**Six-axis robot arm for public workshops**

**Who needs it**
- Repair workshops of public transport operators, which load machines and stack, deburr and cut parts by hand.
- They buy through framework tenders. Ratings are checked at acceptance, and their own fitters must keep the arm running with catalogue spares.

**What it must do**
- Carry 20 kg at a reach of 2100 mm, from the vertical axis to the wrist centre.
- Take short loads of 400 N at the tool face.
- Move the first three axes at 130°/s or more, and the wrist axes at 200°/s or more.
- Turn at least 300° on its base, and tilt the tool through at least 240°.
- Repeat a position within ±0.1 mm.
- Weigh no more than 250 kg without the cabinet.

**Where it works**
- Two shifts, 5 to 40 °C, among metal dust and coolant spray: IP65.
- No axis may drop in a power cut, or need zeroing after a weekend without power.
- If the control fails, solid limits must end the travel of the three main axes.

**What it must fit**
- Floor or pedestal, held by M16 anchors; the foot stays within 650 x 650 mm.
- Tool hole pattern ISO 9409-1-80-6-M8.
- A separate control cabinet. Its power and signal plugs must not be interchangeable.

**Volume and cost**
- 300 a year.
- Build cost up to €16,000 without the cabinet.
- Product-specific tooling up to €60,000 in all.

**Who makes it**
- A medium-sized machine builder. Fitters assemble with a hoist and hand tools; there is no automated line.

---

**What the shoulder has to hold**

I start with the arm stretched level. The vertical axis J1 stands 200 mm behind the shoulder J2. The lower arm is 850 long, the forearm 1050, and the forearm's line lies 150 above the elbow J3. The wrist centre therefore reaches 200 + 850 + √(1050² + 150²) = 2111 mm. That position needs 82° of elbow opening, and I allow 85°.

With estimated link masses, J2 holds (53 x 0.42 + 35 x 0.85 + 21.5 x 1.55 + 10 x 2.0 + 20 x 2.1) x 9.81 = about 1450 N m. A 5.5 kW motor behind a 121:1 cycloidal reducer gives 1840 N m rated and 4600 peak, so no balancer is needed. J3 holds about 500 N m against 690 rated.

A parallel link could keep the elbow's 8.2 kg motor at the shoulder. It would save 8.2 x 0.85 x 9.81 = 68 N m, under 4% of J2's rating, and add a rod and bearings that take room behind the arm. I choose a plain serial arm, with a single-sided lower arm beside the forearm.

Iron links would weigh about 2.6 times as much as aluminium ones of the same shape. Every casting I design above the base is therefore A356, heat-treated to T6. I drew the base in ductile iron, because its weight loads no drive, but the 250 kg limit calls for A356 there too.

The lower arm is a hollow casting with 7 mm walls. At its waist, about 156 x 127 mm, a plain box has a section modulus near 169,000 mm³. J2's full peak torque would give 27 MPa there, or somewhat more with the bevelled edges. The two cable holes sit in the middle of the inner wall, near the neutral axis of that bending.

**Getting power to a slim wrist**

The J5 and J6 motors could sit in the wrist. They weigh only 5 kg together, so weight alone doesn't settle it. But their cables would have to cross J4, and the motors would stand close to the tool's spray. I put all three wrist motors on the elbow housing and send J5 and J6 through the forearm on two coaxial shafts. Mitre gears and covered belts finish the path. The price is six mitre gears, and a coupling between the axes that the controller must cancel.

The inner shaft is 12 mm thick, with 693 mm between its needle bearings. Its first whirling speed works out at about 3000 rpm, while J6 needs 80 x 222/6 = 2960 rpm. A bronze bush near the middle is therefore essential.

J4 turns on a hollow cycloidal bearing reducer. I estimate 870 N m of tilting when J2 starts at full stretch, and the unit allows 1160. J5 and J6 use 80:1 strain wave sets. With 400 N at the tool face, J5 sees 400 x 0.186 plus about 8 N m of its own weight, 82 N m against 118 rated; J4 has the same rating and sees no more. J6's 63 N m holds the payload 0.32 m off its axis.

The fork's throat follows the Ø130 nose to 125° up and 145° down. A crossed roller bearing in one fork arm locates the tilt housing without play, and a thin ball bearing on a sleeve from the other arm supports it.

**The turning base and its cables**

J1 uses a 5.5 kW motor, a 35:115 gear pair and a hollow 36.75:1 reducer, 120.75:1 together. The hollow centre takes a cable tube with a 50 mm bore. Twelve cables are gripped in the base and again 600 mm further on in the turret. At 175° each way they twist by 292° a metre, and I specify cable for 360°.

The J1 reducer's own bearings carry the robot. At rest the arm and payload give them 1450 + 139.5 x 9.81 x 0.2 = about 1720 N m of tilting. I count on a limit of 2900, which the supplier must confirm. J2's peak torque could exceed that, so the controller must limit its acceleration at full stretch. 

From the turret, eight cables loop to the lower arm, run inside it between two sealing grommets, and loop again to the elbow. None goes further.

**Stops that give way**

J1's peak torque puts 2900/0.2 = 14.5 kN on its stop. A steel dog meets a Ø30 pin in a polyurethane bush, and a crash bends the pin. At J2, peak torque gives 4600/0.186 = 24.7 kN, 65 mm from the root of a pin that is Ø32 there: 1.6 kN m. S355 begins to yield at 1.1 and yields fully at 1.9, so even a drive pushing at its peak can bend this pin a little. I'd accept that, because a pin costs less than a turret, but the stretched arm's weight can add 1400 N m, and at 2.1 kN m the pin folds. It must be of quenched and tempered 42CrMo4, which yields from about 2.4 and fully at 4.1. In a crash it passes on 4.1/0.065 = 63 kN or more, twice what S355 lets through, so the lower arm round its seat, the stop blocks and the turret must be made to bear that. The blow also tilts J1's bearing by up to 63 x 0.186 = 11.7 kN m, far above its 2900 N m, so J2 needs a buffer with more travel, still to be worked out. J3 meets its blocks through two polyurethane buffers. After a bent pin, the zeros must be checked.

**Casting and fitting 300 a year**

There are eight different aluminium castings, and the base will make nine. Steel moulds at even €10,000 each would pass the tooling limit, so they are sand cast, with draft and machining stock. The turret and elbow housing are poured in printed sand, which suits their cored boxes. Flat covers and gaskets are laser-cut, round pieces are turned, and stop blocks are milled from 6061. The J1 gears are hobbed and case-hardened.

Motors, reducers, mitre gears, belts, bearings and seals are catalogue parts, as the fitters need. J1 and J2 share a motor type, and so do J4 and J5.

Assembly runs upward: base, J1 reducer, turret, lower arm, elbow. The forearm is built on the bench with its J4 reducer and both shafts, then enters the elbow as one unit. Each elbow belt is hung through a hatch, and its motor's pulley slides into it. The motor then slides outward to tighten the belt. The wrist belts have idlers on eccentrics. Fork, tilt housing, wrist covers and harness follow, and the base is closed last.

Fresh grease enters each large joint and wrist room at one plug and pushes the old out at another. Setting pins, and a key at J4, fix the zeros. A battery pack in the base keeps the six encoders alive, and its drawer opens from outside.

**Against the brief**

- Reach: met, 2111 mm.
- 20 kg payload: met on holding torque at J2 to J6. J1's bearing is within its limit only while the controller limits J2.
- 400 N at the tool: met as a short load. J2 then needs about 1870 N m and J3 about 760, above rated but well below peak.
- Wrist speed: met by ratio. 200°/s needs at most about 2730 rpm, with the coupling counted, and power over torque puts these motors' rated speed near 3000.
- Speed of J1 to J3: not shown yet, as J3 passes by only 1%. The supplier must confirm the rated speeds, and all three are still to be tested. 130°/s needs about 2620 rpm. Motors of 3 and 1.5 kW with the same torques are rated near 1500 and 2000 rpm, so for only 75 and 99°/s. Power over torque puts those of 5.5 and 2 kW near 2760 and 2650 rpm, so 137 and 131°/s. Their drives are for 400 V: at 230 the cables of J1 and J2 would carry 5.5/3 = 1.8 times the current of 3 kW motors. The drives also hold all three to 3000 rpm, the speed that the stops are reckoned for. A motor's size follows its torque, so I keep the frames and masses of the slower ones, which the supplier must confirm.
- Base rotation and tool tilt: met, 350° and 270°.
- Repeatability: to be tested.
- Mass: missed. The links add up to about 285 kg against 250. The base must be cast in A356 too, with its walls worked out anew. By its volume the iron one weighs about 58 kg, so this saves 58 x (1 - 1/2.6) = 36 at most, and the thicker turret takes some of it back. Other castings must get lighter as well; would the buyer accept any kilograms still over?
- IP65, two-shift duty and 5 to 40 °C: to be tested.
- Power cut: every motor has a brake, and the encoders have a battery. Holding and a weekend's backup are to be tested.
- Solid limits: present at both ends of J1, J2 and J3, but J2's pin is too weak and its buffer too short; crash tests are still to be done.
- Foot: met, 580 x 564 mm with eight holes for M16. The connector box overhangs it by 18 mm at the rear.
- Tool pattern: met, six M8 on an 80 mm circle.
- Plugs: met, sizes 24B and 10B don't interchange.
- Hoist and hand tools: not shown. How J2's pin and the other pressed parts go in must be worked out.
- Build cost and tooling: not costed, so neither limit is shown to be kept. Quotes for parts and patterns must be added up before release. Sand castings, laser-cut covers and shared motor types serve both limits.

Three weak spots remain. On a floor level with the foot, J2 can't use its last 29° or so forward, because the wrist would touch even with the elbow fully open; the controller must keep it off. The turret comes to an estimated 50 MPa at J1's peak, close to the 55 to 60 its alloy endures. A crack could drop the arm, so the wall must be thickened there until a fatigue sum leaves a casting's usual margin, which adds weight. And six round dowels beside pilots, one at J1, two each at J2 and J3 and one at the tool flange, depend on the reducer suppliers' hole positions; some robots may need fitting by hand. The suppliers must give their tolerances before release, and where the play doesn't cover them, diamond pins like J4's must be used.

The model that follows doesn't have three changes yet: the stronger J2 pin with its longer buffer and all that must bear it, the thicker turret, and the A356 base with the other lighter castings. Pin and turret hold up its release for safety, the base because ratings are checked at acceptance.

design.py (build123d, millimetres) builds the pieces and their assembly, and ends with product, the parts list, where each made piece names the folder of its shop programs. Its other words: bodies: what moves as one, the first standing still; joins: how the copies of a body hold; joints: a tree, each at 0 in the pose drawn; stops: copies that meet at the end of a range; couples: gears, screws, belts and cables; cables: drawn only; order: each copy with the way it comes from, and how far; show: about six seconds of the product at work; stands: false if it is held, hung or bolted down; mounted: what a wall, door or bench holds; yearly: how many are made in a year; spec: the ratings, loads, sizes and flows of such a product; drives: what moves each axis; tools: tool points with their payload. Part 1 of 5:

FILE: design.py
"""Six-axis industrial robot, 20 kg payload, 2100 mm reach."""

from functools import cache
from math import acos, asin, atan2, cos, degrees, pi, radians, sin, sqrt, tan
from typing import NamedTuple

from build123d import *


# ---------------------------------------------------------------- skeleton
SHOULDER_X, SHOULDER_Z = -200, 540  # J2 from J1 and from the floor
LOWER_L = 850  # J2 to J3
ELBOW_OFFSET = 150  # J3 to the forearm's line
FORE_L = 1050  # J3 to the wrist centre, along the forearm
FLANGE_Z = 186  # wrist centre to the tool face
LEAN, DIP = 32, 15.4
J1_RANGE, J2_FORWARD, J2_BACK, J3_CLOSE, J3_OPEN = 175, 135, 70, 60, 85
J4_RANGE, J5_UP, J5_DOWN, J6_RANGE = 150, 125, 145, 360
J1_OVERRUN, OVERRUN = 1, 2.5  # degrees past the ranges, where the J1 dog meets its pin, and the buffers of J2 and J3 their blocks

SH = Pos(SHOULDER_X, 0, SHOULDER_Z)  # on J2
LOW = SH * Rot(0, LEAN, 0)  # lower arm: z from J2 to J3
EL = Pos((LOW * Pos(0, 0, LOWER_L)).position) * Rot(0, -DIP, 0)  # elbow housing: on J3, -x along the forearm
J4_LINE = Pos(0, 0, ELBOW_OFFSET) * Rot(0, -90, 0)  # in the elbow housing: z forward along J4, x up
AX = EL * J4_LINE
WR = AX * Pos(0, 0, FORE_L)  # wrist centre
NEAR, FAR, FLIP = Rot(90, 0, 0), Rot(-90, 0, 0), Rot(180, 0, 0)  # turn z to -y, +y, -z
ORIGIN = Location()

# ---------------------------------------------------------------- holes and shop standards
PITCH = {3: 0.5, 4: 0.7, 5: 0.8, 6: 1, 8: 1.25, 10: 1.5, 12: 1.75}
LOOSE = {4: 5.5, 5: 6.6}  # in the flanges of the motors that slide to tighten their belts
WASHERS = {4: (4.3, 9, 0.8), 5: (5.3, 10, 1)}  # ISO 7089: bore, diameter, thickness
HARD_WASHERS = {8: (8.4, 15, 1.6), 10: (10.5, 20, 2), 12: (13, 24, 2.5)}  # 300 HV: under the heads that hold a joint's torque on a casting, which they press with about 200 MPa
CLEARANCE = {3: 3.4, 4: 4.5, 5: 5.5, 6: 6.6, 8: 9, 10: 11, 12: 13.5}  # ISO 273
HEAD = {3: (5.5, 2.5), 4: (7, 3), 5: (8.5, 4), 6: (10, 5), 8: (13, 6), 10: (16, 8), 12: (18, 10)}  # ISO 4762: head, key
COUNTERBORE = {3: 6.5, 4: 8, 5: 10, 6: 11, 8: 14, 10: 17, 12: 20}
POINT = tan(radians(20))  # height of a 140 degree drill point per mm of radius
PLAY, MILLED_PLAY, WIDE_PLAY = 0.04, 0.1, 0.2  # come off the spigots: in turned and bored seats, in milled ones, and in the widest
FINE_PLAY = 0.02  # of all that centres the J5 cup set
GRIP, SLIP = 0.012, 0.015  # one ring of each ball bearing is pressed (k5 or m5), the other slides
WARM_GRIP = 0.046  # P7: the outer ring of the near J5 pivot is pressed into aluminium, and stays tight at 60 C
FLOAT = 0.5  # between a shaft's second bearing and the shoulder that it must not meet
SQUEEZE = 0.15  # of the flat gaskets
CORD, GROOVE_W, GROOVE_H = 2, 2.7, 1.5  # O-rings and their face grooves
KEYS = {12: (4, 4, 2.5), 14: (5, 5, 3), 19: (6, 6, 3.5), 22: (6, 6, 3.5), 25: (5, 5, 3), 35: (10, 8, 5)}  # DIN 6885 by shaft: width, height, seat; the tube of 25 takes a small key
CIRCLIPS = {25: (23.9, 1.2, 3, 4.4), 47: (49.5, 1.75, 4.4, 6.4)}  # DIN 471 and 472: groove, thickness, width, lug
BEARINGS = {698: (8, 19, 6), 6901: (12, 24, 6), 6001: (12, 28, 8), 6003: (17, 35, 10), 6203: (17, 40, 12), 6805: (25, 37, 7), 6005: (25, 47, 12),
            6906: (30, 47, 9), 6911: (55, 80, 13), 6815: (75, 95, 10), 6818: (90, 115, 13)}
PIVOT_BEARING = 6818
LARGE_BEARINGS = {6815: 150, 6818: 280, 6906: 50, 6911: 190}  # grams
DOWELS = {4: 10, 6: 16, 8: 24, 12: 28}  # ISO 2338, diameter and length: each stands half in either piece


class Holes(NamedTuple):
    """Like holes in one face. Each place lies at a mouth, with z out of the metal."""
    places: list
    d: float
    depth: float
    pitch: float = 0  # of a tapped hole, whose d is the major diameter
    blind: bool = False
    sink: tuple = (0, 0)  # counterbore: diameter, depth
    reamed: bool = False
    runout: int = 3  # pitches that a blind hole is drilled past its thread

    @property
    def drilled(self):
        return self.depth + self.runout * self.pitch * self.blind

    @property
    def seats(self):
        return [place * Pos(0, 0, -self.sink[1]) for place in self.places]


def polar(r, angle):
    return r * cos(radians(angle)), r * sin(radians(angle))


def spaced(count, start=0):
    return [start + 360 * k / count for k in range(count)]


def ring(face, r, angles):
    return [face * Pos(*polar(r, a)) for a in angles]


def spots(face, points):
    return [face * Pos(*point) for point in points]


def corners(x, y):
    return [(x, y), (-x, y), (-x, -y), (x, -y)]


def facing_near(y):
    """A face that looks toward -y; its x and y are the piece's x and z."""
    return Pos(0, y, 0) * NEAR


def up(z):
    return Pos(0, 0, z)


def down(z):
    return Pos(0, 0, z) * FLIP


def radial(r, z, angle):
    return Rot(0, 0, angle) * Pos(r, 0, z) * Rot(0, 90, 0)


def behind(places, thickness):
    """The same places on the other side of a wall."""
    return [place * down(-thickness) for place in places]


def tapped(places, m, depth, blind=True, pitch=0):
    return Holes(places, m, depth, pitch or PITCH[m], blind)


def bottom_tapped(places, m, depth):
    """In a thin wall that must stay tight: a bottoming tap needs less of a hole under it."""
    return tapped(places, m, depth)._replace(runout=2)


def clear(places, m, depth, sunk=0):
    return Holes(places, CLEARANCE[m], depth, sink=(COUNTERBORE[m], sunk) if sunk else (0, 0))


def washered(places, m, depth, sunk):
    return Holes(places, CLEARANCE[m], depth, sink=(HARD_WASHERS[m][1] + 1, sunk))


def dowelled(places, d):
    return Holes(places, d, DOWELS[d] / 2 + 1, blind=True, reamed=True)


def facing(holes):
    """The same holes in the piece that lies against them."""
    return holes._replace(places=[place * FLIP for place in holes.places])


def ports(places, depth, m=10):
    """For taper plugs DIN 906."""
    return tapped(places, m, depth, blind=False, pitch=1)


# ---------------------------------------------------------------- features
def profile(points, radii=None):
    """A flat face through points; radii rounds the corners that it names by number."""
    with BuildSketch(mode=Mode.PRIVATE) as sketch:
        with BuildLine():
            Polyline(*points, close=True)
        make_face()
        for k, radius in (radii or {}).items():
            fillet(sketch.vertices().sort_by_distance((*points[k], 0))[0], radius)
    face = sketch.face()
    return face if face.normal_at().Z > 0 else -face


def oblong(w, h, r=0):
    return profile(corners(w / 2, h / 2), dict.fromkeys(range(4), r) if r else None)


def disc(d):
    return Face(Wire.make_circle(d / 2))


def oval(centres, r):
    with BuildSketch(mode=Mode.PRIVATE) as sketch:
        SlotCenterToCenter(centres, 2 * r)
    return sketch.face()


def spin(points, radii=None, at=ORIGIN, mode=Mode.ADD):
    """Revolves a section (r, z) about the z of a place."""
    revolve(at * NEAR * profile(points, radii), Axis(at), mode=mode)


def pad(face, at, height, taper=0, mode=Mode.ADD, edge=0):
    """Extrudes a face along the z of a place; edge rounds the far rim."""
    solid = extrude(face, height, dir=(0, 0, 1), taper=taper, mode=Mode.PRIVATE).solid()
    if edge:
        solid = solid.fillet(edge, solid.faces().sort_by(Axis.Z)[-1].outer_wire().edges())
    add(at * solid, mode=mode)


def pocket(face, at, depth, taper=0):
    pad(face, at * up(-depth), depth + 1, -taper, Mode.SUBTRACT)


def bore(at, d, depth, lead=0.0):
    """A round recess under a face, with a lead-in chamfer."""
    mouth = [(d / 2, -lead), (d / 2 + lead, 0), (d / 2 + lead, 0.01)] if lead else [(d / 2, 0.01)]
    spin([(0, -depth), (d / 2, -depth), *mouth, (0, 0.01)], at=at, mode=Mode.SUBTRACT)


def face_groove(at, d):
    """For an O-ring of bore d."""
    r = (d + CORD - GROOVE_W) / 2
    spin([(r, 0), (r, -GROOVE_H), (r + GROOVE_W, -GROOVE_H), (r + GROOVE_W, 0)], at=at, mode=Mode.SUBTRACT)


def drill(*patterns):
    for holes in patterns:
        r, core = holes.d / 2, round(holes.d - holes.pitch, 2) / 2
        mouth = [(holes.sink[0] / 2, 1), (holes.sink[0] / 2, -holes.sink[1]), (r, -holes.sink[1])] if holes.sink[0] else [(r, 0.01)]
        pilot = [(core, -holes.depth), (core, -holes.drilled)] if holes.blind and holes.pitch else []
        section = [(0, mouth[0][1]), *mouth, (r, -holes.depth), *pilot, (0, -holes.drilled - core * POINT * holes.blind)]
        tool = Solid.revolve(NEAR * profile(section), 360, Axis.Z)
        add([place * tool for place in holes.places], mode=Mode.SUBTRACT)


def journal(number):
    """The diameter of the shaft that a bearing is pressed on."""
    d = BEARINGS[number][0]
    return d + min(GRIP, (d - 2) / 1000)


def steps(z, *stages):
    """Points (r, z) of a stepped outline from z on; each stage is a diameter and where it ends. A change of fit is a short cone."""
    points = []
    for d, end in stages:
        lead = 0.5 if points and abs(d / 2 - points[-1][0]) < GRIP else 0
        points += [(d / 2, z + lead), (d / 2, end)]
        z = end
    return points


class Turned(NamedTuple):
    """A lathe piece: outside and inside as points with z rising; grooves as (floor diameter, z, width)."""
    outside: list
    inside: list = None
    edge: float = 0.5
    grooves: tuple = ()

    @property
    def section(self):
        """The closed section, with its square outer corners chamfered."""
        loop = self.outside + (self.inside or steps(self.outside[0][1], (0, self.outside[-1][1])))[::-1]
        points = []
        for a, b, c in zip(loop[-1:] + loop, loop, loop[1:] + loop[:1]):
            u, v = Vector(*b) - Vector(*a), Vector(*c) - Vector(*b)
            if b[0] and u.normalized().cross(v.normalized()).Z > 0.999:
                size = min(self.edge, round(0.3 * min(u.length, v.length), 1))
                points += [tuple(Vector(*b) - u.normalized() * size)[:2], tuple(Vector(*b) + v.normalized() * size)[:2]]
            else:
                points.append(b)
        return points


def turn(piece):
    spin(piece.section)
    for d, z, width in piece.grooves:
        spin([(d / 2, z), (d / 2 + 4, z), (d / 2 + 4, z + width), (d / 2, z + width)], mode=Mode.SUBTRACT)


def circlip_groove(d, z):
    return CIRCLIPS[d][0], z, CIRCLIPS[d][1] + 0.1


class Keyseat(NamedTuple):
    d: float
    z: float
    length: float

    @property
    def floor(self):
        return Pos(self.d / 2 - KEYS[self.d][2], 0, self.z) * Rot(0, 90, 0)


def keyseats(*seats):
    for seat in seats:
        width, height, _ = KEYS[seat.d]
        pad(oval(seat.length - width, width / 2), seat.floor, height, mode=Mode.SUBTRACT)


def keyway_top(d):
    return d / 2 + KEYS[d][1] - KEYS[d][2] + 0.3


def keyway(d, z0, z1):
    pad(Pos(keyway_top(d) / 2, 0) * oblong(keyway_top(d), KEYS[d][0]), up(z0), z1 - z0, mode=Mode.SUBTRACT)


def plate(face, thickness, *patterns):
    with BuildPart() as part:
        pad(face, ORIGIN, thickness)
        drill(*patterns)
    return part.part


# ---------------------------------------------------------------- bought drives
class Motor(NamedTuple):
    """AC servo: z = 0 on the mounting face, the shaft toward +z, the sockets toward +y."""
    square: float
    flange: float
    flat: float
    pilot: float
    circle: float
    screw: int
    shaft: int
    shaft_l: float
    stator: float
    brake: float
    length: float
    threads: tuple  # of the sockets: power with brake, encoder
    aim: int = 0  # how angled sockets are turned; 0: straight ones
    end_screw: int = 0  # thread in the shaft's end

    def screws(self, face):
        return ring(face, self.circle / 2, spaced(4, 45))

    @property
    def socket_feet(self):
        return [Pos(0, self.square / 2, -(a + b) / 2) * FAR * Rot(0, 0, self.aim) for a, b in ((self.stator, self.brake), (self.brake, self.length))]

    @property
    def sockets(self):
        """Where the two plugs seat."""
        return [foot * up(d / 2 + 4) * Rot(0, 90, 0) * up(d / 2 + 4) if self.aim else foot * up(2) for foot, d in zip(self.socket_feet, self.threads)]


BIG_MOTOR = Motor(176, 20, 80, 114.3, 200, 12, 35, 79, 215, 275, 345, (23, 17), -55, 12)  # 5.5 kW, J1 and J2
ELBOW_MOTOR = Motor(130, 12, 62, 110, 145, 8, 22, 55, 125, 170, 210, (23, 17), 180)  # 2 kW, J3
WRIST_MOTOR = Motor(80, 8, 50, 70, 90, 5, 19, 40, 88, 122, 158, (12, 8))  # 750 W, J4 and J5
SMALL_MOTOR = Motor(60, 7, 36, 50, 70, 4, 14, 30, 72, 102, 135, (12, 8))  # 400 W, J6
MOTOR_SPIGOT, MOTOR_SEAL, PLUG_THREAD_L = 3, 120, 8


class Cycloid(NamedTuple):
    """Cycloidal reducer: z = 0 on the case's seat, the output face toward +z."""
    od: float
    flange: float
    spigot: float
    spigot_l: float
    body: float
    body_z: float
    carrier: float
    face_z: float
    bore: float
    bolt_r: float
    bolts: list
    screw: int
    dowels: list

    @property
    def seals(self):
        """Bores of the O-rings in the case's seat and in the output face."""
        return self.spigot + 4, self.carrier - 10


J1_UNIT = Cycloid(250, 25, 200, 22, 200, 44, 176, 51, 81, 116.5, spaced(14), 10, [])
J2_UNIT = Cycloid(308, 22, 260, 24, 252, 62, 236, 87, 56, 144, spaced(16), 10, [168.75, 348.75])
J3_UNIT = Cycloid(226, 18, 184, 6, 184, 51, 160, 71, 42, 103.5, spaced(12), 8, [15, 75, 195])
J1_RATIO, RV_RATIO, J4_RATIO, WAVE_RATIO = 36.75, 121, 69, 80
# Each case and each carrier is centred by its spigot and, but for the J1 case, clocked by one dowel; a case takes it in the first of its pin holes
CASE_DOWEL, CASE_DOWEL_SUNK, STOP_DOWEL_L, M6_FIT = 8, 13, 45, 0.012  # that of J3 also keys its stop block, and is shut in between two blind holes
POSTS = spaced(3, 30)  # the carrier's three posts, where the screw groups stand
J1_OUTPUT = [(71, [p + 60 + k * 24 for p in POSTS for k in (-1, 0, 1)], 12)]  # radius, angles, screw
J2_OUTPUT = [(106, [p + (k - 2.5) * 13 for p in POSTS for k in range(6)], 8), (81, [p + k for p in POSTS for k in (-10, 10)], 12)]
J3_OUTPUT = [(65, [p + k * 16 for p in POSTS for k in (-1, 0, 1)], 8), (47.5, POSTS, 8)]
OUTPUT_DOWELS = {"J1": (71, [150], 8), "J2": (100, [210], 12), "J3": (60, [210], 12)}  # radius, angles, diameter
J1_GREASE_R, J2_GREASE_R, GREASE_WAY_D = 72, 44, 8  # the grease ways through the J1 and J2 carriers


class Hollow(NamedTuple):
    """Hollow reducer with its own output bearing: z = 0 on the flange's seat, the output face toward +z."""
    od: float
    flange: float
    bolt_r: float
    screw: int
    body: float
    depth: float
    face_z: float
    length: float
    bore: float
    shaft: float
    face_d: float
    face_r: float
    input_d: float
    input_r: float
    input_screw: int
    front: float  # the housing's diameter on the output side
    face_screw: int
    dowel: int

    @property
    def input_z(self):
        return self.face_z + 1 - self.length

    @property
    def recess(self):
        return self.shaft + 9

    def dowel_hole(self, face):
        return dowelled(ring(face, self.face_r, [WAVE_DOWEL_ANGLE]), self.dowel)


# Forearm, wrist and payload tilt the J4 output with 380 N m at rest and 870 N m when J2 starts at full stretch.
# It is a cycloidal bearing reducer of size 140, whose roller bearings allow 1160 N m, and twice that in an emergency stop
J4_UNIT = Hollow(147, 11, 66, 5, 115, 32.5, 25, 65.5, 36, 44, 108, 45, 54, 22.5, 4, 120, 6, 6)
J6_UNIT = Hollow(115, 9, 51, 4, 90, 27.5, 21, 55.5, 29, 35, 76, 30.5, 42, 17.75, 3, 90, 4, 4)  # strain wave, size 25
FACE_PILOT = 3  # how far the J4 hub and the tool flange are centred on their reducers
WAVE_BOLTS, WAVE_DOWEL_ANGLE = spaced(12), 15
# Cup set of size 32 for J5
CUP_OD, CUP_W, CUP_BOLT_R, CUP_PD, CUP_DEPTH = 110, 14, 50, 81.3, 23.8
CUP_BOSS, CUP_BOSS_T, CUP_BORE, CUP_BOSS_R, CUP_HUB, CUP_HUB_L = 52, 6.8, 26, 20, 31.4, 6.5  # the generator's hub points into the cup
SHIM_T = 0.15  # friction shim under the flexspline: with it eight M5 carry 500 N m

# ---------------------------------------------------------------- base
FOOT_FRONT, FOOT_REAR, FOOT_HALF, FOOT_R = -264, 316, 282, 104
FOOT_T, FOOT_PAD_Z, FOOT_PAD, RELIEF_Z, RELIEF_HALF = 21, 25, 102, 7, 100
FOOT_X, FOOT_L = (FOOT_FRONT + FOOT_REAR) / 2, FOOT_REAR - FOOT_FRONT
ANCHOR_X, ANCHOR_Y, ANCHOR_STEP = 259, 187, 46
DRUM_R, DRUM_TOP_R, DRUM_Z, BASE_WALL = 214, 183, 146, 7
WELL_R, WELL_Z, WELL_T, J1_SEAT_Z, J1_BOSS_R, J1_BOSS_Z, J1_UNDER_Z = 164.5, 130, 12, 134, 100, 138, 116
NECK_HALF, NECK_Z = 108, 138
BOX_X0, BOX_X1, BOX_HALF, BOX_Z = 236, 334, 162, 158
BOX_WALL, PANEL_WALL = 10, 15
BULKHEAD_X, BULKHEAD_T, GLAND_Y, GLAND_Z, GLAND_L = 212, 8, 66, 66, 20  # holds the insert that anchors the harness
BOX_PAD, BOX_PAD_STEP = (280, -112, 46, 40, 36), 12  # x, y, length, width, height; the far pad is lower
HATCH_R, HATCH_SEAT_R, HATCH_Z, HATCH_TOP, SHEET_T, GASKET_T = 178, 200, 10, 25, 2, 1
WINDOW_W, WINDOW_H, WINDOW_Z, PANEL_W, PANEL_H, PANEL_T = 260, 96, 82, 304, 136, 12
WIPER_R, WIPER_SCREW_R, WIPER_T, WIPER_LIP = 177, 170.5, 2, 0.6  # the lip is drawn into the adapter ring
TUBE_D, TUBE_BORE, TUBE_FLANGE, TUBE_FLANGE_T = 60, 50, 100, 8  # cable tube
TUBE_SEAL, SEAT_SEAL, GREASE_SEAL = 66, 100, 12  # O-rings that keep the J1 grease from the tube's fit and the reducer's screws
BUSH_D, BUSH_SUNK, BUSH_LIP = 54, 10, 4  # a rounded bush in each mouth of the tube
# The J1 stop is a steel pin in a polyurethane bush. The bush takes the drive's 15 kN; a crash at full speed
# bends the pin, while dog and turret hold, and the pin is then renewed
STOP_X, STOP_D, STOP_BUSH, STOP_Z0, STOP_Z1, STOP_BLADE, STOP_BLADE_H, STOP_BOSS = 200, 30, 44, 80, 181, 14, 16, 62
FIN_ANGLE, GAUGE_X, GAUGE_D, J1_BLOCK_T = -8, 274, 12, 40  # the J1 setting pin drops through a block on the turret's fin into the box's roof
DRAIN_Y, DRAIN_Z, GALLERY_Z, GALLERY_RIB = -191, 135, 125, 20  # the gallery, on the far side, leads fresh grease under the reducer

PANEL = Pos(BOX_X1, 0, WINDOW_Z) * Rot(0, 90, 0) * Rot(0, 0, 90)  # rear face of the box: x along y, y up
PANEL_SCREWS = [(x, y) for x in (-141, -47, 47, 141) for y in (-58, 58)] + [(-141, 0), (141, 0)]
HATCH_SCREWS = [polar(189, a) for a in spaced(8, 22.5)]
BASE_EARTH = Rot(0, 0, -30) * Pos(72, 0) * down(J1_UNDER_Z) * Rot(0, 0, -90)  # on a milled face that is left bare
GLAND = Pos(BULKHEAD_X + BULKHEAD_T / 2, GLAND_Y, GLAND_Z) * Rot(0, -90, 0)
ANCHORS = Holes(spots(Pos(FOOT_X, 0, FOOT_PAD_Z), corners(ANCHOR_X, ANCHOR_Y) + corners(ANCHOR_X - ANCHOR_STEP, ANCHOR_Y + ANCHOR_STEP)), 18, FOOT_PAD_Z)  # for M16
BASE_CLAMP_PORTS = ports(ring(up(WELL_Z), 130, spaced(4, 45)), WELL_T, 8)  # hold the casting on the mill and are plugged after
BASE_J1_HOLES = clear(ring(down(J1_UNDER_Z), *J1_OUTPUT[0][:2]), 12, J1_SEAT_Z - J1_UNDER_Z)
BASE_TUBE_TAPS = tapped(ring(down(J1_UNDER_Z), 42, spaced(4)), 5, 10)
BASE_WIPER_TAPS = tapped(ring(up(DRUM_Z), WIPER_SCREW_R, spaced(16, 11.25)), 5, 10)
BASE_HATCH_TAPS = tapped(spots(down(HATCH_Z), HATCH_SCREWS), 5, 8.5)
BASE_PANEL_TAPS = tapped(spots(PANEL, PANEL_SCREWS), 5, 8.5)
BASE_EARTH_TAP = tapped([BASE_EARTH], 5, 9)
BASE_DRAIN = ports([facing_near(DRAIN_Y) * Pos(0, DRAIN_Z)], 27, 8)
BASE_INLET = tapped([Pos(0, -DRAIN_Y, GALLERY_Z) * FAR], 10, 10, pitch=1)
BASE_GALLERY = Holes(BASE_INLET.places, 9, -DRAIN_Y - J1_GREASE_R, blind=True)
BASE_GREASE_WAY = Holes([Pos(0, J1_GREASE_R, J1_SEAT_Z)], GREASE_WAY_D, J1_SEAT_Z - GALLERY_Z, blind=True)
BASE_DOWEL = facing(dowelled(ring(down(J1_SEAT_Z), *OUTPUT_DOWELS["J1"][:2]), OUTPUT_DOWELS["J1"][2]))
BASE_GAUGE = Holes([Rot(0, 0, FIN_ANGLE) * Pos(GAUGE_X, -J1_BLOCK_T / 2, BOX_Z)], GAUGE_D, 10, blind=True, reamed=True)
STOP_SOCKET = Pos(STOP_X, 0, DRUM_Z)


def foot_cross(x, half_x, half_y):
    """The strips that part the four corners of the foot."""
    with BuildSketch(mode=Mode.PRIVATE) as cross:
        with Locations((x, 0)):
            Rectangle(2 * half_x, 3 * FOOT_HALF)
            Rectangle(3 * FOOT_HALF, 2 * half_y)
    return cross.face()


@cache
def base_body(stock=0):
    draft = 2
    grow = stock * tan(radians(draft))
    with BuildPart() as body:
        pad(oblong(FOOT_L + 2 * grow, 2 * (FOOT_HALF + grow), FOOT_R + grow), Pos(FOOT_X, 0, -stock), FOOT_PAD_Z + 2 * stock, draft)
        pad(foot_cross(FOOT_X, FOOT_L / 2 - FOOT_PAD, FOOT_HALF - FOOT_PAD - 10), up(FOOT_T), 10, -4, Mode.SUBTRACT)
        lean = (DRUM_R - DRUM_TOP_R) / (DRUM_Z - FOOT_T)
        spin([(0, RELIEF_Z + 1), (DRUM_R + 12, RELIEF_Z + 1), (DRUM_R + 12, FOOT_T - 0.5), (DRUM_R, FOOT_T), (DRUM_TOP_R - lean * stock, DRUM_Z + stock),
              (WELL_R + 0.7, DRUM_Z + stock), (WELL_R, WELL_Z), (J1_BOSS_R + 1, WELL_Z), (J1_BOSS_R, J1_BOSS_Z), (0, J1_BOSS_Z)], {3: 8})
        pad(oblong(80, 2 * NECK_HALF), Pos(208, 0, FOOT_T - 1), NECK_Z - FOOT_T + 1, 1.5, edge=14)
        pad(disc(STOP_BOSS), Pos(STOP_X, 0, NECK_Z - 6), DRUM_Z + stock - NECK_Z + 6, 3)
        pad(oblong(BOX_X1 - BOX_X0 + 10, 2 * BOX_HALF, 9), Pos((BOX_X0 + BOX_X1 + 10) / 2, 0, RELIEF_Z + 1), BOX_Z - RELIEF_Z - 1, 1.2, edge=5)
        split(bisect_by=Plane(PANEL * up(stock)), keep=Keep.BOTTOM)
        x, y, length, width, height = BOX_PAD
        for side in (1, -1):
            pad(oblong(length, width, 7), Pos(x, side * y, BOX_Z - 1), height - BOX_PAD_STEP * (side < 0), 3, edge=3)
        for side in (1, -1):
            pad(oblong(26, 24, 3), Pos(0, side * (DRAIN_Y + 11.5), 100), DRUM_Z + stock - 100, 2)  # bosses of the drain and the grease inlet
        pad(oblong(GALLERY_RIB + 2, WELL_R - J1_BOSS_R + 12), Pos(0, (WELL_R + J1_BOSS_R) / 2, WELL_Z - 1), J1_SEAT_Z - WELL_Z + 1, 10)
        pad(oblong(36, 46, 5), Pos(-188, 0, 45), DRUM_Z + stock - 45, 1.5)  # rib at the front
    return body.part


@cache
def base_room(stock=0):
    roof, x0, x1 = WELL_Z - WELL_T, BOX_X0 + BOX_WALL, BOX_X1 - PANEL_WALL
    with BuildPart() as room:
        spin([(0, -5), (HATCH_SEAT_R + 1 - stock, -5), (HATCH_SEAT_R + 1 - stock, HATCH_Z - stock), (HATCH_R, HATCH_Z - stock), (HATCH_R, HATCH_TOP), (DRUM_R - BASE_WALL - 1, HATCH_TOP),
              (DRUM_TOP_R - 0.5, roof), (J1_BOSS_R + 4, roof), (J1_BOSS_R, J1_UNDER_Z + 1), (J1_BOSS_R, J1_UNDER_Z - stock), (0, J1_UNDER_Z - stock)], {6: 8})
        pad(oblong(100, 2 * (NECK_HALF - BASE_WALL - 1)), Pos(200, 0, HATCH_TOP), roof - HATCH_TOP, 1.5, edge=8)
        pad(oblong(64, 2 * (NECK_HALF - BASE_WALL - 3)), Pos(222, 0, 100), NECK_Z - BASE_WALL - 100, 1.5, edge=8)
        pad(oblong(x1 - x0, 2 * (BOX_HALF - BOX_WALL), 5), Pos((x0 + x1) / 2, 0, RELIEF_Z + 9), BOX_Z - BASE_WALL - RELIEF_Z - 9, edge=4)
        pad(foot_cross(0, RELIEF_HALF, RELIEF_HALF), down(RELIEF_Z), 10, -4)
        pad(oblong(WINDOW_W, WINDOW_H, 10), PANEL * up(-PANEL_WALL - 3), PANEL_WALL + 7)
        bulkhead = Pos(0, (NECK_Z + RELIEF_Z) / 2 + 2) * oblong(2 * NECK_HALF, NECK_Z - RELIEF_Z) - Pos(GLAND_Y, GLAND_Z) * disc(TUBE_BORE)
        pad(bulkhead, Plane.YZ.offset(BULKHEAD_X).location, BULKHEAD_T, mode=Mode.SUBTRACT)
        pad(disc(STOP_BOSS), Pos(STOP_X, 0) * down(NECK_Z), NECK_Z - STOP_Z0 + BASE_WALL, mode=Mode.SUBTRACT, edge=8)
        pad(disc(GAUGE_D + 14), BASE_GAUGE.places[0] * FLIP, 17, mode=Mode.SUBTRACT, edge=4)
        pad(oblong(GALLERY_RIB, 100), Pos(0, J1_BOSS_R + 45, J1_UNDER_Z), 10, mode=Mode.SUBTRACT)
    return room.part


def make_base():
    with BuildPart() as base:
        add(base_body())
        add(base_room(), mode=Mode.SUBTRACT)
        bore(up(J1_BOSS_Z), J1_UNIT.carrier, J1_BOSS_Z - J1_SEAT_Z, 0.5)
        bore(down(J1_UNDER_Z), TUBE_D, 30, 0.5)
        face_groove(up(J1_SEAT_Z), SEAT_SEAL)
        face_groove(down(J1_UNDER_Z), TUBE_SEAL)
        face_groove(BASE_GREASE_WAY.places[0], GREASE_SEAL)
        bore(STOP_SOCKET, STOP_BUSH, DRUM_Z - STOP_Z0)
        drill(ANCHORS, BASE_CLAMP_PORTS, BASE_J1_HOLES, BASE_TUBE_TAPS, BASE_WIPER_TAPS, BASE_HATCH_TAPS, BASE_PANEL_TAPS, BASE_EARTH_TAP, BASE_DRAIN,
              BASE_INLET, BASE_GALLERY, BASE_GREASE_WAY, BASE_DOWEL, BASE_GAUGE)
    return base.part


# Connector plate and what it carries
class Socket(NamedTuple):
    """Heavy-duty connector: its place on the plate, with its lever toward -y, and the pitch of its screws."""
    at: Location
    length: float

    @property
    def cut(self):
        return oblong(self.length - 18, 35, 3)

    @property
    def screws(self):
        return corners(self.length / 2, 16)


# Power is size 24B and signals are size 10B, so that neither hood goes on the other's socket
POWER_SOCKET, SIGNAL_SOCKET = Socket(Pos(62, 26, PANEL_T), 130), Socket(Pos(-46, 0, PANEL_T) * Rot(0, 0, -90), 83)
BOARD_SPOT, BOARD_L, BOARD_W, BOARD_T, STANDOFF_L = (72, -23), 90, 44, 1.6, 10
BOARD_SCREWS, BOARD_HOLE = corners(40, 17), 3.2
BATTERY_AT, BATTERY_CUT, BATTERY_SCREWS = Pos(-109, 0, PANEL_T), (36, 64), corners(16, 38)
DRAWER_SCREWS = [(0, -38), (0, 38)]  # the battery's drawer comes out from outside
EARTH_SPOT, EARTH_SPOT_FACE = (2, -32), (14, 0.5)  # milled, and left bare
PANEL_HOLES = clear(spots(up(PANEL_T), PANEL_SCREWS), 5, PANEL_T)
PANEL_TAPS = [tapped([s.at * Pos(*p) for s in (POWER_SOCKET, SIGNAL_SOCKET) for p in s.screws] + spots(BATTERY_AT, BATTERY_SCREWS), 4, 7.5),
              tapped(spots(Pos(*BOARD_SPOT) * FLIP, BOARD_SCREWS), 3, 7), tapped(spots(BATTERY_AT, DRAWER_SCREWS), 4, 8.5)]
PANEL_EARTH_TAP = tapped([Pos(*EARTH_SPOT) * FLIP], 5, 7.5)._replace(sink=EARTH_SPOT_FACE)


def connector_blank():
    with BuildPart() as part:
        pad(oblong(PANEL_W, PANEL_H, 8), ORIGIN, PANEL_T)
        for socket in (POWER_SOCKET, SIGNAL_SOCKET):
            pocket(socket.cut, socket.at, PANEL_T)
        pocket(oblong(*BATTERY_CUT, 3), BATTERY_AT, PANEL_T)
    return part.part


def make_connector_plate():
    with BuildPart() as part:
        add(connector_blank())
        drill(PANEL_HOLES, *PANEL_TAPS, PANEL_EARTH_TAP)
    return part.part


def make_connector_gasket():
    return plate(oblong(PANEL_W, PANEL_H, 8) - oblong(WINDOW_W, WINDOW_H, 10), GASKET_T, clear(spots(up(GASKET_T), PANEL_SCREWS), 5, GASKET_T))


def make_bottom_cover():
    return plate(disc(2 * HATCH_SEAT_R - 2), SHEET_T, clear(spots(up(SHEET_T), HATCH_SCREWS), 5, SHEET_T))


def make_bottom_gasket():
    return plate(disc(2 * HATCH_SEAT_R - 2) - disc(2 * HATCH_R), GASKET_T, clear(spots(up(GASKET_T), HATCH_SCREWS), 5, GASKET_T))


def wiper_holes(thickness):
    return clear(ring(up(thickness), WIPER_SCREW_R, spaced(16, 11.25)), 5, thickness)


def make_wiper():
    return plate(disc(2 * WIPER_R) - disc(RING_D - WIDE_PLAY - 2 * WIPER_LIP), WIPER_T, wiper_holes(WIPER_T))


def make_wiper_ring():
    return plate(disc(2 * WIPER_R) - disc(RING_D + 3), SHEET_T, wiper_holes(SHEET_T))


def make_battery_board():
    return plate(oblong(BOARD_L, BOARD_W), BOARD_T, Holes(spots(up(BOARD_T), BOARD_SCREWS), BOARD_HOLE, BOARD_T))


STOP_PIN = Turned(steps(0, (STOP_D, STOP_Z1 - STOP_Z0)), None, 1)


def make_j1_stop():
    with BuildPart() as stop:
        turn(STOP_PIN)
        for side in (1, -1):
            pocket(oblong(2 * STOP_D, STOP_D), Pos(0, side * (STOP_BLADE + STOP_D) / 2, STOP_Z1 - STOP_Z0), STOP_BLADE_H)
    return stop.part


# ---------------------------------------------------------------- J1 drive
J1_CASE_Z = J1_SEAT_Z + J1_UNIT.face_z
RING_D, RING_SKIRT_Z, RING_Z, RING_WALL, RING_WEB_Z, RING_WEB_R, RING_SEAT, RING_SEAL = 324, 136, 219, 7, 201, 127, 3, 313
DECK_Z, DECK_T, DECK_SCREW_R, DECK_SCREWS = 312, 12, 140, [15, 117, 134, 220, 280, 328]
SCREW_SEAL = 16  # the deck's screws stand inside the ring's O-ring, so each has a small one of its own
MODULE, GEAR_TEETH, PINION_TEETH, BACKLASH = 2, 115, 35, 0.1
GEAR_Z, GEAR_W, GEAR_WEB, GEAR_RIM, GEAR_SCREW_R, GEAR_BEARING_Z = 258, 22, 8, 208, 47, 288
J1_MOTOR_ANGLE, J1_MOTOR_Z = 69, 415
J1_MOTOR = Rot(0, 0, J1_MOTOR_ANGLE) * Pos(MODULE * (GEAR_TEETH + PINION_TEETH) / 2, 0, J1_MOTOR_Z)
RING_HOLES = clear(ring(up(RING_WEB_Z), J1_UNIT.bolt_r, J1_UNIT.bolts), 10, RING_WEB_Z - J1_CASE_Z)
RING_TAPS = tapped(ring(up(RING_Z), DECK_SCREW_R, DECK_SCREWS), 12, 23)
RING_WAYS = Holes(RING_TAPS.places, 6, RING_Z - J1_CASE_Z + RING_SEAT)  # hold the casting on the mill
RING_DOWEL_R, RING_DOWEL_ANGLES = 142, (177, 357)  # in two of the gaps between the screws
RING_DOWELS = dowelled(ring(up(RING_Z), RING_DOWEL_R, RING_DOWEL_ANGLES), 12)


def ring_section(stock=0):
    """With stock, the casting, whose sides lean away from a parting under its web."""
    r, hole, lean, under, over = (RING_D - WIDE_PLAY) / 2, J1_UNIT.spigot / 2 - stock, stock / 3, J1_CASE_Z - RING_SEAT, RING_WEB_Z + RING_SEAT
    return [(r + stock, RING_SKIRT_Z), *[(r + stock + lean, under)] * bool(stock), (r + stock, RING_Z + stock), (RING_WEB_R + 2, RING_Z + stock), (RING_WEB_R + 1, over),
            (hole, over), (hole - lean, under), (r - RING_WALL - 2, under), (r - RING_WALL, RING_SKIRT_Z)]


def make_adapter_ring():
    with BuildPart() as part:
        spin(ring_section())
        for face in (up(RING_WEB_Z), down(J1_CASE_Z)):
            bore(face * up(RING_SEAT), 2 * RING_WEB_R, RING_SEAT)
        bore(down(J1_CASE_Z), J1_UNIT.spigot, 1, 0.5)
        face_groove(up(RING_Z), RING_SEAL)
        drill(RING_HOLES, RING_TAPS, RING_WAYS, RING_DOWELS)
    return part.part


TUBE_L = DECK_Z - 2 - J1_UNDER_Z
CABLE_TUBE = Turned(steps(-TUBE_FLANGE_T, (TUBE_FLANGE, 0), (TUBE_D - PLAY, TUBE_L)),
                    steps(-TUBE_FLANGE_T, (BUSH_D, BUSH_SUNK - TUBE_FLANGE_T), (TUBE_BORE, TUBE_L - BUSH_SUNK), (BUSH_D, TUBE_L)), 1)
CABLE_TUBE_HOLES = clear(ring(down(-TUBE_FLANGE_T), 42, spaced(4)), 5, TUBE_FLANGE_T)


def make_cable_tube():
    with BuildPart() as tube:
        turn(CABLE_TUBE)
        drill(CABLE_TUBE_HOLES)
    return tube.part


def flank_angle(teeth, r, module=MODULE, backlash=BACKLASH):
    """Half the angle that an involute tooth takes up at radius r."""
    pitch_r, involute = module * teeth / 2, lambda a: tan(a) - a
    base = pitch_r * cos(radians(20))
    return degrees((pi * module / 2 - backlash) / (2 * pitch_r) + involute(radians(20)) - involute(acos(min(base / r, 1))))


def spur_gaps(teeth, z0, z1):
    pitch_r, half = MODULE * teeth / 2, 180 / teeth
    flank = [(r, flank_angle(teeth, r) - half) for r in (pitch_r - MODULE, pitch_r, pitch_r + 1.1 * MODULE)]
    root = (pitch_r - 1.25 * MODULE, 0.45 * flank[0][1])
    with BuildSketch(mode=Mode.PRIVATE) as gap:
        with BuildLine():
            for side in (1, -1):
                ThreePointArc(*[polar(r, side * a) for r, a in flank])
                Line(polar(flank[0][0], side * flank[0][1]), polar(root[0], side * root[1]))
            for r, a in (root, flank[-1]):
                Line(polar(r, a), polar(r, -a))
        make_face()
    cutter = Solid.extrude(up(z0) * gap.face(), (0, 0, z1 - z0))
    add([Rot(0, 0, a) * cutter for a in spaced(teeth, half)], mode=Mode.SUBTRACT)


GEAR_HUB_Z = GEAR_BEARING_Z - GEAR_Z
CENTRE_GEAR = Turned(steps(0, (MODULE * (GEAR_TEETH + 2), GEAR_W), (80, GEAR_HUB_Z - FLOAT), (journal(6815), GEAR_HUB_Z + BEARINGS[6815][2])),
                     steps(0, (GEAR_RIM, GEAR_W - GEAR_WEB), (72, GEAR_W - 3), (64, GEAR_HUB_Z + BEARINGS[6815][2])))
GEAR_HOLES = clear(ring(up(GEAR_W), GEAR_SCREW_R, spaced(6)), 6, GEAR_WEB)


def make_centre_gear():
    with BuildPart() as gear:
        turn(CENTRE_GEAR)
        drill(GEAR_HOLES)
        spur_gaps(GEAR_TEETH, 0, GEAR_W)
    return gear.part


PINION_Z0, PINION_Z1, PINION_HUB = J1_MOTOR_Z - GEAR_Z - GEAR_W - 2, J1_MOTOR_Z - GEAR_Z + 2, 54  # from the motor's face
PINION_BEARING_Z = BIG_MOTOR.shaft_l - 1  # a bearing in the pedestal takes the teeth's force off the motor's shaft
END_WASHER = (13.5, 44, 4)  # ISO 7094: screwed to the shaft's end, it carries the pinion
PINION = Turned(steps(10, (PINION_HUB, PINION_BEARING_Z - 2), (journal(6911), PINION_BEARING_Z + BEARINGS[6911][2]), (60, PINION_Z0), (MODULE * (PINION_TEETH + 2), PINION_Z1)),
                steps(10, (BIG_MOTOR.shaft, BIG_MOTOR.shaft_l), (END_WASHER[1] + 2, PINION_Z1)))
PINION_TAP = tapped([radial(PINION_HUB / 2, 40, 90)], 8, 11, blind=False)


def make_j1_pinion():
    with BuildPart() as pinion:
        turn(PINION)
        keyway(BIG_MOTOR.shaft, 10, BIG_MOTOR.shaft_l)
        drill(PINION_TAP)
        spur_gaps(PINION_TEETH, PINION_Z0, PINION_Z1)
    return pinion.part


# ---------------------------------------------------------------- turret
TURRET_R, RIM_R, RIM_Z0, RIM_Z1, CHAMBER_R = 177, 194, 214, 226, 152
RIM_TAB = (190, 380)  # the rim's straight flanks: length, width over both
HOUSING_R, J2_SEAT_Y, HOUSING_Y1, J2_FLOOR_Y, J2_MOTOR_Y, SHROUD_R = 161, -38, 72, 10, 25, 148
RIB_Y0, RIB_Y1 = -36, -16
RIB = [(-290, DECK_Z - 4), (171, DECK_Z - 4), (176, 402), (-95, 652), (-290, 440)]
RIB_WINDOWS = [(15, 100, 86), (-107, 54, 58)]  # x, width, height
HAUNCH_Z, HAUNCH_ANGLE, HAUNCH_R, BUTTRESS_R, ROOT_R = 324, 40, 32, 60, 10  # the drum's wall runs on upward, and flares out under the J2 housing
COLUMN_X, COLUMN_Y, COLUMN_Z, COLUMN_WALL = -62, 65, 490, 16  # behind the rib, three more walls close the column under that housing into a box
HAUNCH_ROOM = [(-124, 338), (-162, 338), (-230, 384), (-124, 376)]  # cores the haunch out from inside that box
RIB_PAD = (26, 424, 64, 26)  # x, z, length, height
DECK_COLLAR, COLLAR_BORE, DECK_COLLAR_Z, DECK_INSERT_L = 88, 72, 328, 12  # over the mouth of the cable tube; a sealing insert closes it
LUG_Y, LUG_T, LUG_TOP, LUG_HOLE_Z = 2, 17, 241, 197  # lifting lug, from J2
DECK_SEAL, DECK_SEAL_Z = (TUBE_D, 80, 8), DECK_Z - 3
PEDESTAL_R, PEDESTAL_BORE, PEDESTAL_T = 56, 90, 22
DOG_X, DOG_W, DOG_Z0, DOG_Z1 = -254, 34, 196, 240
SADDLE_X, SADDLE, SADDLE_Z0, SADDLE_Z1 = -186, (36, 88), 202, 234  # carries the steel dog that meets the J1 stop
DOG_FOOT_T, DOG_TOOTH, DOG_TOOTH_H = 18, (SADDLE[0], 12), 16
PEDESTAL_SEAT_Z, PEDESTAL_SEAT_L = J1_MOTOR_Z - PINION_BEARING_Z + 4, BEARINGS[6911][2] + 8
RIM_BOSSES = [(190, 290), (202, 272), (215, 262)]  # angle, top
# The J2 zero block is in line with the arm's lug, and is also the forward stop
ZERO_R, ZERO_L, ZERO_H, ZERO_HEAD, ZERO_Y0, ZERO_Y1, ZERO_Y2, ZERO_PAD_T = 186, 52, 76, 38, -14, 30, 72, 46
ZERO_SCREWS, ZERO_DOWELS, ZERO_SUNK = [(-13, 43), (13, 43)], [(-13, 62), (13, 62)], 16
BACK_W, BACK_SCREWS, BACK_DOWELS = 80, [(-13, -30), (13, -30)], [(-13, -60), (13, -60)]  # the back stop, on the rib
# The J2 stop is a steel pin in the lower arm, with a polyurethane ring that meets either block. A crash at full speed (1050 J with the
# motor's rotor) bends the pin by 35 degrees at 34 kN, which the blocks' screws bear more than twice over; the pin is then renewed
J2_PIN_D, J2_PIN_SEAT, J2_PIN_Y, J2_PIN_BOSS, J2_RING, J2_RING_Y = 28, (32, 70), -160, 62, (56, 24), -95  # seat and ring: diameter, length
J2_PIN_ANGLE = 270 - LEAN - J2_FORWARD - OVERRUN + degrees(asin((ZERO_Y0 - J2_RING[0] / 2) / ZERO_R))  # on the arm
BACK_ANGLE = J2_PIN_ANGLE - J2_BACK - OVERRUN - degrees(asin(J2_RING[0] / 2 / ZERO_R))
FIN_SCREWS, FIN_DOWELS = [(213, 212), (213, 248)], [(207, 230), (222, 230)]  # J1 zero block, on a fin at the rear
TURRET_CLIP = Pos(0, RIB_Y1, 460) * FAR
CLIP_SCREW_X = {30: 25, 50: 37}  # of the cable clips, by their bore

J2_SEAT = SH * facing_near(J2_SEAT_Y)
J2_MOTOR = SH * Pos(0, J2_MOTOR_Y, 0) * FAR
J2_ZERO = J2_SEAT * Rot(0, 0, 270 - LEAN) * Pos(ZERO_R, 0)
J2_BACK_STOP = J2_SEAT * Rot(0, 0, BACK_ANGLE) * Pos(ZERO_R, 0)
DOG_SEAT = Pos(SADDLE_X, 0) * down(SADDLE_Z0)
FIN = Rot(0, 0, FIN_ANGLE) * NEAR
DECK_HOLES = washered(ring(up(DECK_Z), DECK_SCREW_R, DECK_SCREWS), 12, DECK_Z - RING_Z, 15)
SCREW_SEAL_SEATS = facing(RING_TAPS).places
# One of the ring's dowels enters a reamed hole, the other a slot that points at it
TURRET_DOWEL = facing(dowelled(RING_DOWELS.places[:1], RING_DOWELS.d))
DOWEL_SLOT, DOWEL_SLOT_AT = oval(2, (RING_DOWELS.d + PLAY) / 2), Rot(0, 0, RING_DOWEL_ANGLES[1]) * Pos(RING_DOWEL_R, 0) * down(RING_Z)

DOG_SCREWS, DOG_DOWELS = [(0, -31), (0, 31)], [(0, -14), (0, 14)]
SADDLE_TAPS, SADDLE_DOWELS = tapped(spots(DOG_SEAT, DOG_SCREWS), 10, 20), dowelled(spots(DOG_SEAT, DOG_DOWELS), 12)
J1_MOTOR_TAPS = tapped(BIG_MOTOR.screws(J1_MOTOR), 12, PEDESTAL_T, blind=False)
J2_MOTOR_TAPS = tapped(BIG_MOTOR.screws(J2_MOTOR), 12, J2_MOTOR_Y - J2_FLOOR_Y, blind=False)
J2_CASE_TAPS = tapped(ring(J2_SEAT, J2_UNIT.bolt_r, J2_UNIT.bolts), 10, 22)
J2_DOWEL = Holes(ring(J2_SEAT, J2_UNIT.bolt_r, J2_UNIT.dowels[:1]), CASE_DOWEL, CASE_DOWEL_SUNK + 1, blind=True, reamed=True)
J2_ZERO_TAPS = tapped(spots(J2_ZERO, ZERO_SCREWS), 12, 23)
J2_ZERO_WAYS = Holes(J2_ZERO_TAPS.places, 6, ZERO_PAD_T)  # hold the casting on the mill
J2_BACK_TAPS = tapped(spots(J2_BACK_STOP, BACK_SCREWS), 12, RIB_Y1 - J2_SEAT_Y, blind=False)
J2_STOP_DOWELS = dowelled(spots(J2_ZERO, ZERO_DOWELS) + spots(J2_BACK_STOP, BACK_DOWELS), 12)
FIN_DOWEL_HOLES = Holes(spots(FIN, FIN_DOWELS), 6, 18, reamed=True)
FIN_TAPS = tapped(spots(FIN, FIN_SCREWS), 8, 18, blind=False)
RIB_TAPS = tapped(spots(facing_near(RIB_Y0 - 6), [(111, 340), (111, 369), (46, 422)]), 8, 14)
TURRET_CLIP_TAP = tapped([TURRET_CLIP * Pos(CLIP_SCREW_X[50], 0)], 6, 12)
LUG_HOLE = Holes([SH * facing_near(LUG_Y - LUG_T) * Pos(0, LUG_HOLE_Z)], 18, LUG_T)
TURRET_PORTS = [ports([Pos(-20, -80, DECK_Z)], DECK_T), ports(ring(J2_MOTOR, 116, [90]), J2_MOTOR_Y - J2_FLOOR_Y),
                ports([radial(TURRET_R + 1.5, 252, 35)], 13)]  # grease: out of J1 above its gears, out of J2, drain of the gear chamber


@cache
def turret_column():
    """The rib and the box behind it, blended into the deck. The front window opens into the box."""
    (front, foot), rear, far, wall = RIB[0], RIB[1][0], COLUMN_Y - COLUMN_WALL, TURRET_R - 1
    plan = profile([(front, RIB_Y0), (rear, RIB_Y0), (rear, RIB_Y1), (COLUMN_X, RIB_Y1), (COLUMN_X, COLUMN_Y), (front, COLUMN_Y)], {3: ROOT_R, 4: ROOT_R})
    x, width, _ = RIB_WINDOWS[1]
    with BuildPart() as column:
        pad(oblong(4 * TURRET_R, 4 * TURRET_R), up(foot), 2)
        pad(plan, up(foot), ROOT_R + 3)
        fillet(column.faces().filter_by_position(Axis.Z, foot + 2, foot + 2)[0].inner_wires()[0].edges(), ROOT_R)
        pad(plan & Pos(front, 0) * oblong(2 * (COLUMN_X + 2 * ROOT_R - front), 4 * COLUMN_Y), up(foot), COLUMN_Z - foot)
        pad(profile(RIB, {2: 70}), facing_near(RIB_Y1), RIB_Y1 - RIB_Y0)
        for y, side in ((RIB_Y0 + 1, -1), (COLUMN_Y - 1, 1)):
            buttress = profile([(y - side, foot), (y + side * BUTTRESS_R, foot), (y, DECK_Z + 10), (y, DECK_Z + BUTTRESS_R), (y - side, DECK_Z + BUTTRESS_R)], {2: BUTTRESS_R})
            pad(buttress, Plane.YZ.offset(front).location, x - width / 2 - front)
        flare = Vector(wall, HAUNCH_Z) + polar(200, HAUNCH_ANGLE)
        spin([(wall, foot), (4 * TURRET_R, foot), (4 * TURRET_R, flare.Y), (flare.X, flare.Y), (wall, HAUNCH_Z)], {4: HAUNCH_R}, mode=Mode.SUBTRACT)
        room = profile([(x - width / 2, foot + 1), (x + width / 2, foot + 1), (x + width / 2, 440), (x - width / 2, 384)], dict.fromkeys(range(4), ROOT_R))
        pad(room, facing_near(far), far - RIB_Y1, mode=Mode.SUBTRACT)
        for x, width, height in RIB_WINDOWS:
            window = profile([(x - width / 2, foot + 1), (x + width / 2, foot + 1), (x + width / 2, DECK_Z + height), (x - width / 2, DECK_Z + height)], {0: ROOT_R, 1: ROOT_R, 2: 22, 3: 22})
            pad(window, facing_near(RIB_Y1 + ROOT_R + 1), RIB_Y1 - RIB_Y0 + 3 * ROOT_R, mode=Mode.SUBTRACT)
    return column.part


@cache
def turret_body(stock=0):
    with BuildPart() as body:
        spin([(0, RIM_Z0), (RIM_R, RIM_Z0), (RIM_R, RIM_Z1), (TURRET_R + 2, RIM_Z1), (TURRET_R, DECK_Z), (0, DECK_Z)], {2: 3, 3: 5, 4: 4})
        pad(oblong(*RIM_TAB, 4), up(RIM_Z0), RIM_Z1 - RIM_Z0 - 2)
        length = HOUSING_Y1 - J2_SEAT_Y
        spin([(0, stock), (HOUSING_R, stock), (HOUSING_R + 1, -25), (HOUSING_R - 1, -length), (0, -length)], {3: 5}, at=J2_SEAT)
        add(turret_column())
        pad(profile([(-42, 150), (42, 150), (22, LUG_TOP), (-22, LUG_TOP)], {2: 5, 3: 5}), SH * facing_near(LUG_Y), LUG_T)
        heel = [(-ZERO_L / 2 - 30, ZERO_Y1 - 2), (ZERO_L / 2, ZERO_Y1 - 2), (ZERO_L / 2, ZERO_Y2 + 2), (0, ZERO_Y2 + 10), (-ZERO_L / 2 - 4, ZERO_Y2 + 44), (-ZERO_L / 2 - 30, ZERO_Y2 + 20)]
        pad(profile(heel, {1: 6, 2: 6, 3: 20}), J2_ZERO * up(-ZERO_PAD_T), ZERO_PAD_T + RIB_Y0 - J2_SEAT_Y - 4)  # braces the zero block's seat on the haunch
        pad(oblong(ZERO_L + 30, ZERO_Y2 - ZERO_Y1 + 4, 6), J2_ZERO * Pos(-15, (ZERO_Y1 + ZERO_Y2) / 2, -4), 4 + stock)
        pad(oblong(ZERO_L + 30, BACK_W, 6), J2_BACK_STOP * Pos(-15, -BACK_W / 2, J2_SEAT_Y - RIB_Y1), RIB_Y1 - J2_SEAT_Y + stock)
        pad(oval(29, 11), facing_near(RIB_Y0) * Pos(111, 354.5) * Rot(0, 0, 90), 6, 8)
        pad(oblong(*RIB_PAD[2:], 9), facing_near(RIB_Y0) * Pos(*RIB_PAD[:2]), 6, 8)
        spin([(0, DECK_Z - 1), (DECK_COLLAR / 2 + 4, DECK_Z - 1), (DECK_COLLAR / 2, DECK_Z + 4), (DECK_COLLAR / 2, DECK_COLLAR_Z), (0, DECK_COLLAR_Z)], {3: 2})
        spin([(0, RIM_Z0 + 6), (PEDESTAL_R, RIM_Z0 + 6), (PEDESTAL_R, J1_MOTOR_Z - 50), (PEDESTAL_R + 22, J1_MOTOR_Z - PEDESTAL_T), (0, J1_MOTOR_Z - PEDESTAL_T)],
             {2: 20}, at=J1_MOTOR * up(-J1_MOTOR_Z))
        pad(oblong(BIG_MOTOR.square, BIG_MOTOR.square, 16), J1_MOTOR * up(-PEDESTAL_T), PEDESTAL_T + stock)
        pad(oblong(80, DOG_W, 5), Pos(DOG_X + 40, 0, DOG_Z0), DOG_Z1 - DOG_Z0, edge=3)
        pad(oblong(*SADDLE, 6), Pos(SADDLE_X, 0, SADDLE_Z0 - stock), SADDLE_Z1 - SADDLE_Z0 + stock, edge=3)
        for angle, top in RIM_BOSSES:
            pad(oblong(24, 16, 4), Rot(0, 0, angle) * Pos(TURRET_R, 0, RIM_Z1 - 2), top - RIM_Z1, edge=2)
        pad(oblong(60, 62, 5), FIN * Pos(200, 230, -18), 18)
    return body.part


@cache
def turret_room(stock=0):
    """The gear chamber under the deck, with the pinion's shaft way; and the hollow of the haunch."""
    boss_r, under = 58, DECK_Z - DECK_T
    with BuildPart() as room:
        spin([(0, RIM_Z0 - 1), (CHAMBER_R, RIM_Z0 - 1), (CHAMBER_R, RING_Z + 10), (TURRET_R - 11, RING_Z + 26), (TURRET_R - 11, under), (boss_r + 8, under),
              (boss_r, GEAR_BEARING_Z), (0, GEAR_BEARING_Z)], {4: 8})
        for angle in DECK_SCREWS:
            pad(oval(30, 16), Rot(0, 0, angle) * Pos(DECK_SCREW_R + 15, 0, RIM_Z0 - 2), DECK_Z - RIM_Z0, mode=Mode.SUBTRACT)
        for angle in RING_DOWEL_ANGLES:
            pad(oval(24, 13), Rot(0, 0, angle) * Pos(RING_DOWEL_R + 12, 0, RIM_Z0 - 2), 29, mode=Mode.SUBTRACT, edge=4)
        pad(profile(HAUNCH_ROOM, {1: 20, 2: 7}), facing_near(COLUMN_Y - COLUMN_WALL), COLUMN_Y - COLUMN_WALL - RIB_Y1)
        pad(disc(COLLAR_BORE - 2 * stock), up(GEAR_BEARING_Z - 1), DECK_COLLAR_Z - GEAR_BEARING_Z + 2)
        pad(disc(PEDESTAL_BORE), J1_MOTOR * up(RING_Z + 16 - J1_MOTOR_Z), J1_MOTOR_Z - RING_Z - 15 + stock)
        pad(disc(PEDESTAL_BORE + 2) - disc(BEARINGS[6911][1] - 2 * stock), J1_MOTOR * up(PEDESTAL_SEAT_Z - PEDESTAL_SEAT_L - J1_MOTOR_Z), PEDESTAL_SEAT_L, mode=Mode.SUBTRACT)
    return room.part


def shoulder_bores(stock=0):
    bore(J2_SEAT * up(stock), J2_UNIT.spigot - 6, J2_FLOOR_Y - J2_SEAT_Y + stock)
    bore(SH * Pos(0, HOUSING_Y1, 0) * FAR, 2 * SHROUD_R, HOUSING_Y1 - J2_MOTOR_Y - stock)
    bore(J2_MOTOR * up(stock), BIG_MOTOR.pilot - 2 * stock, 30, 0 if stock else 0.5)


def make_turret():
    with BuildPart() as turret:
        add(turret_body())
        add(turret_room(), mode=Mode.SUBTRACT)
        shoulder_bores()
        bore(down(RIM_Z0), RING_D, RING_Z - RIM_Z0, 1)
        bore(down(GEAR_BEARING_Z), BEARINGS[6815][1], BEARINGS[6815][2], 0.5)
        bore(down(GEAR_BEARING_Z), 88, BEARINGS[6815][2] + 2)
        bore(down(GEAR_BEARING_Z), DECK_SEAL[1], DECK_SEAL_Z - GEAR_BEARING_Z)
        bore(J2_SEAT, J2_UNIT.spigot, J2_UNIT.spigot_l + 2, 1)
        bore(J1_MOTOR, BIG_MOTOR.pilot, MOTOR_SPIGOT + 2, 0.5)
        for face in (J1_MOTOR, J2_MOTOR):
            face_groove(face, MOTOR_SEAL)
        for seat in SCREW_SEAL_SEATS:
            face_groove(seat, SCREW_SEAL)
        bore(J1_MOTOR * up(PEDESTAL_SEAT_Z - J1_MOTOR_Z), BEARINGS[6911][1], 2, 1)
        pad(oblong(SADDLE[0] + 2, SADDLE[1]), DOG_SEAT, SADDLE_Z0 - DOG_Z0, mode=Mode.SUBTRACT)
        pocket(DOWEL_SLOT, DOWEL_SLOT_AT, TURRET_DOWEL.depth)
        drill(DECK_HOLES, TURRET_DOWEL, SADDLE_TAPS, SADDLE_DOWELS, J1_MOTOR_TAPS, J2_MOTOR_TAPS, J2_CASE_TAPS, J2_DOWEL, J2_ZERO_TAPS, J2_ZERO_WAYS, J2_BACK_TAPS, J2_STOP_DOWELS,
              FIN_TAPS, FIN_DOWEL_HOLES, RIB_TAPS, TURRET_CLIP_TAP, LUG_HOLE, *TURRET_PORTS)
    return turret.part


DOG_HOLES = clear(spots(up(DOG_FOOT_T), DOG_SCREWS), 10, DOG_FOOT_T, 10.5)
DOG_DOWEL_HOLES = Holes(spots(up(DOG_FOOT_T), DOG_DOWELS), 12, DOG_FOOT_T, reamed=True)


def make_j1_dog():
    with BuildPart() as dog:
        pad(oblong(*SADDLE, 6), ORIGIN, DOG_FOOT_T)
        pad(oblong(*DOG_TOOTH), ORIGIN, DOG_FOOT_T + DOG_TOOTH_H)
        drill(DOG_HOLES, DOG_DOWEL_HOLES)
    return dog.part


ARM_LUG_Z, SETTING_PIN = -181, 14
J2_ZERO_HOLES, J2_ZERO_DOWELS = clear(spots(up(ZERO_H), ZERO_SCREWS), 12, ZERO_H, ZERO_SUNK), facing(dowelled(spots(ORIGIN, ZERO_DOWELS), 12))
J2_BACK_HOLES, J2_BACK_DOWELS = clear(spots(up(ZERO_H), BACK_SCREWS), 12, ZERO_H, ZERO_SUNK), facing(dowelled(spots(ORIGIN, BACK_DOWELS), 12))
J2_BACK_OUTLINE = Pos(0, -BACK_W / 2) * oblong(ZERO_L, BACK_W, 6)
J2_ZERO_PIN = Holes([Pos(-ARM_LUG_Z - ZERO_R, 0, ZERO_H)], SETTING_PIN, 14, blind=True, reamed=True)  # takes the setting pin through the arm's lug
J2_ZERO_END = Plane.YZ.offset(-ZERO_L / 2).location
J2_ZERO_SIDE = profile([(ZERO_Y1, 0), (ZERO_Y2, 0), (ZERO_Y2, ZERO_H), (ZERO_Y0, ZERO_H), (ZERO_Y0, ZERO_H - ZERO_HEAD), (ZERO_Y1, ZERO_H - ZERO_HEAD)], {5: 7})
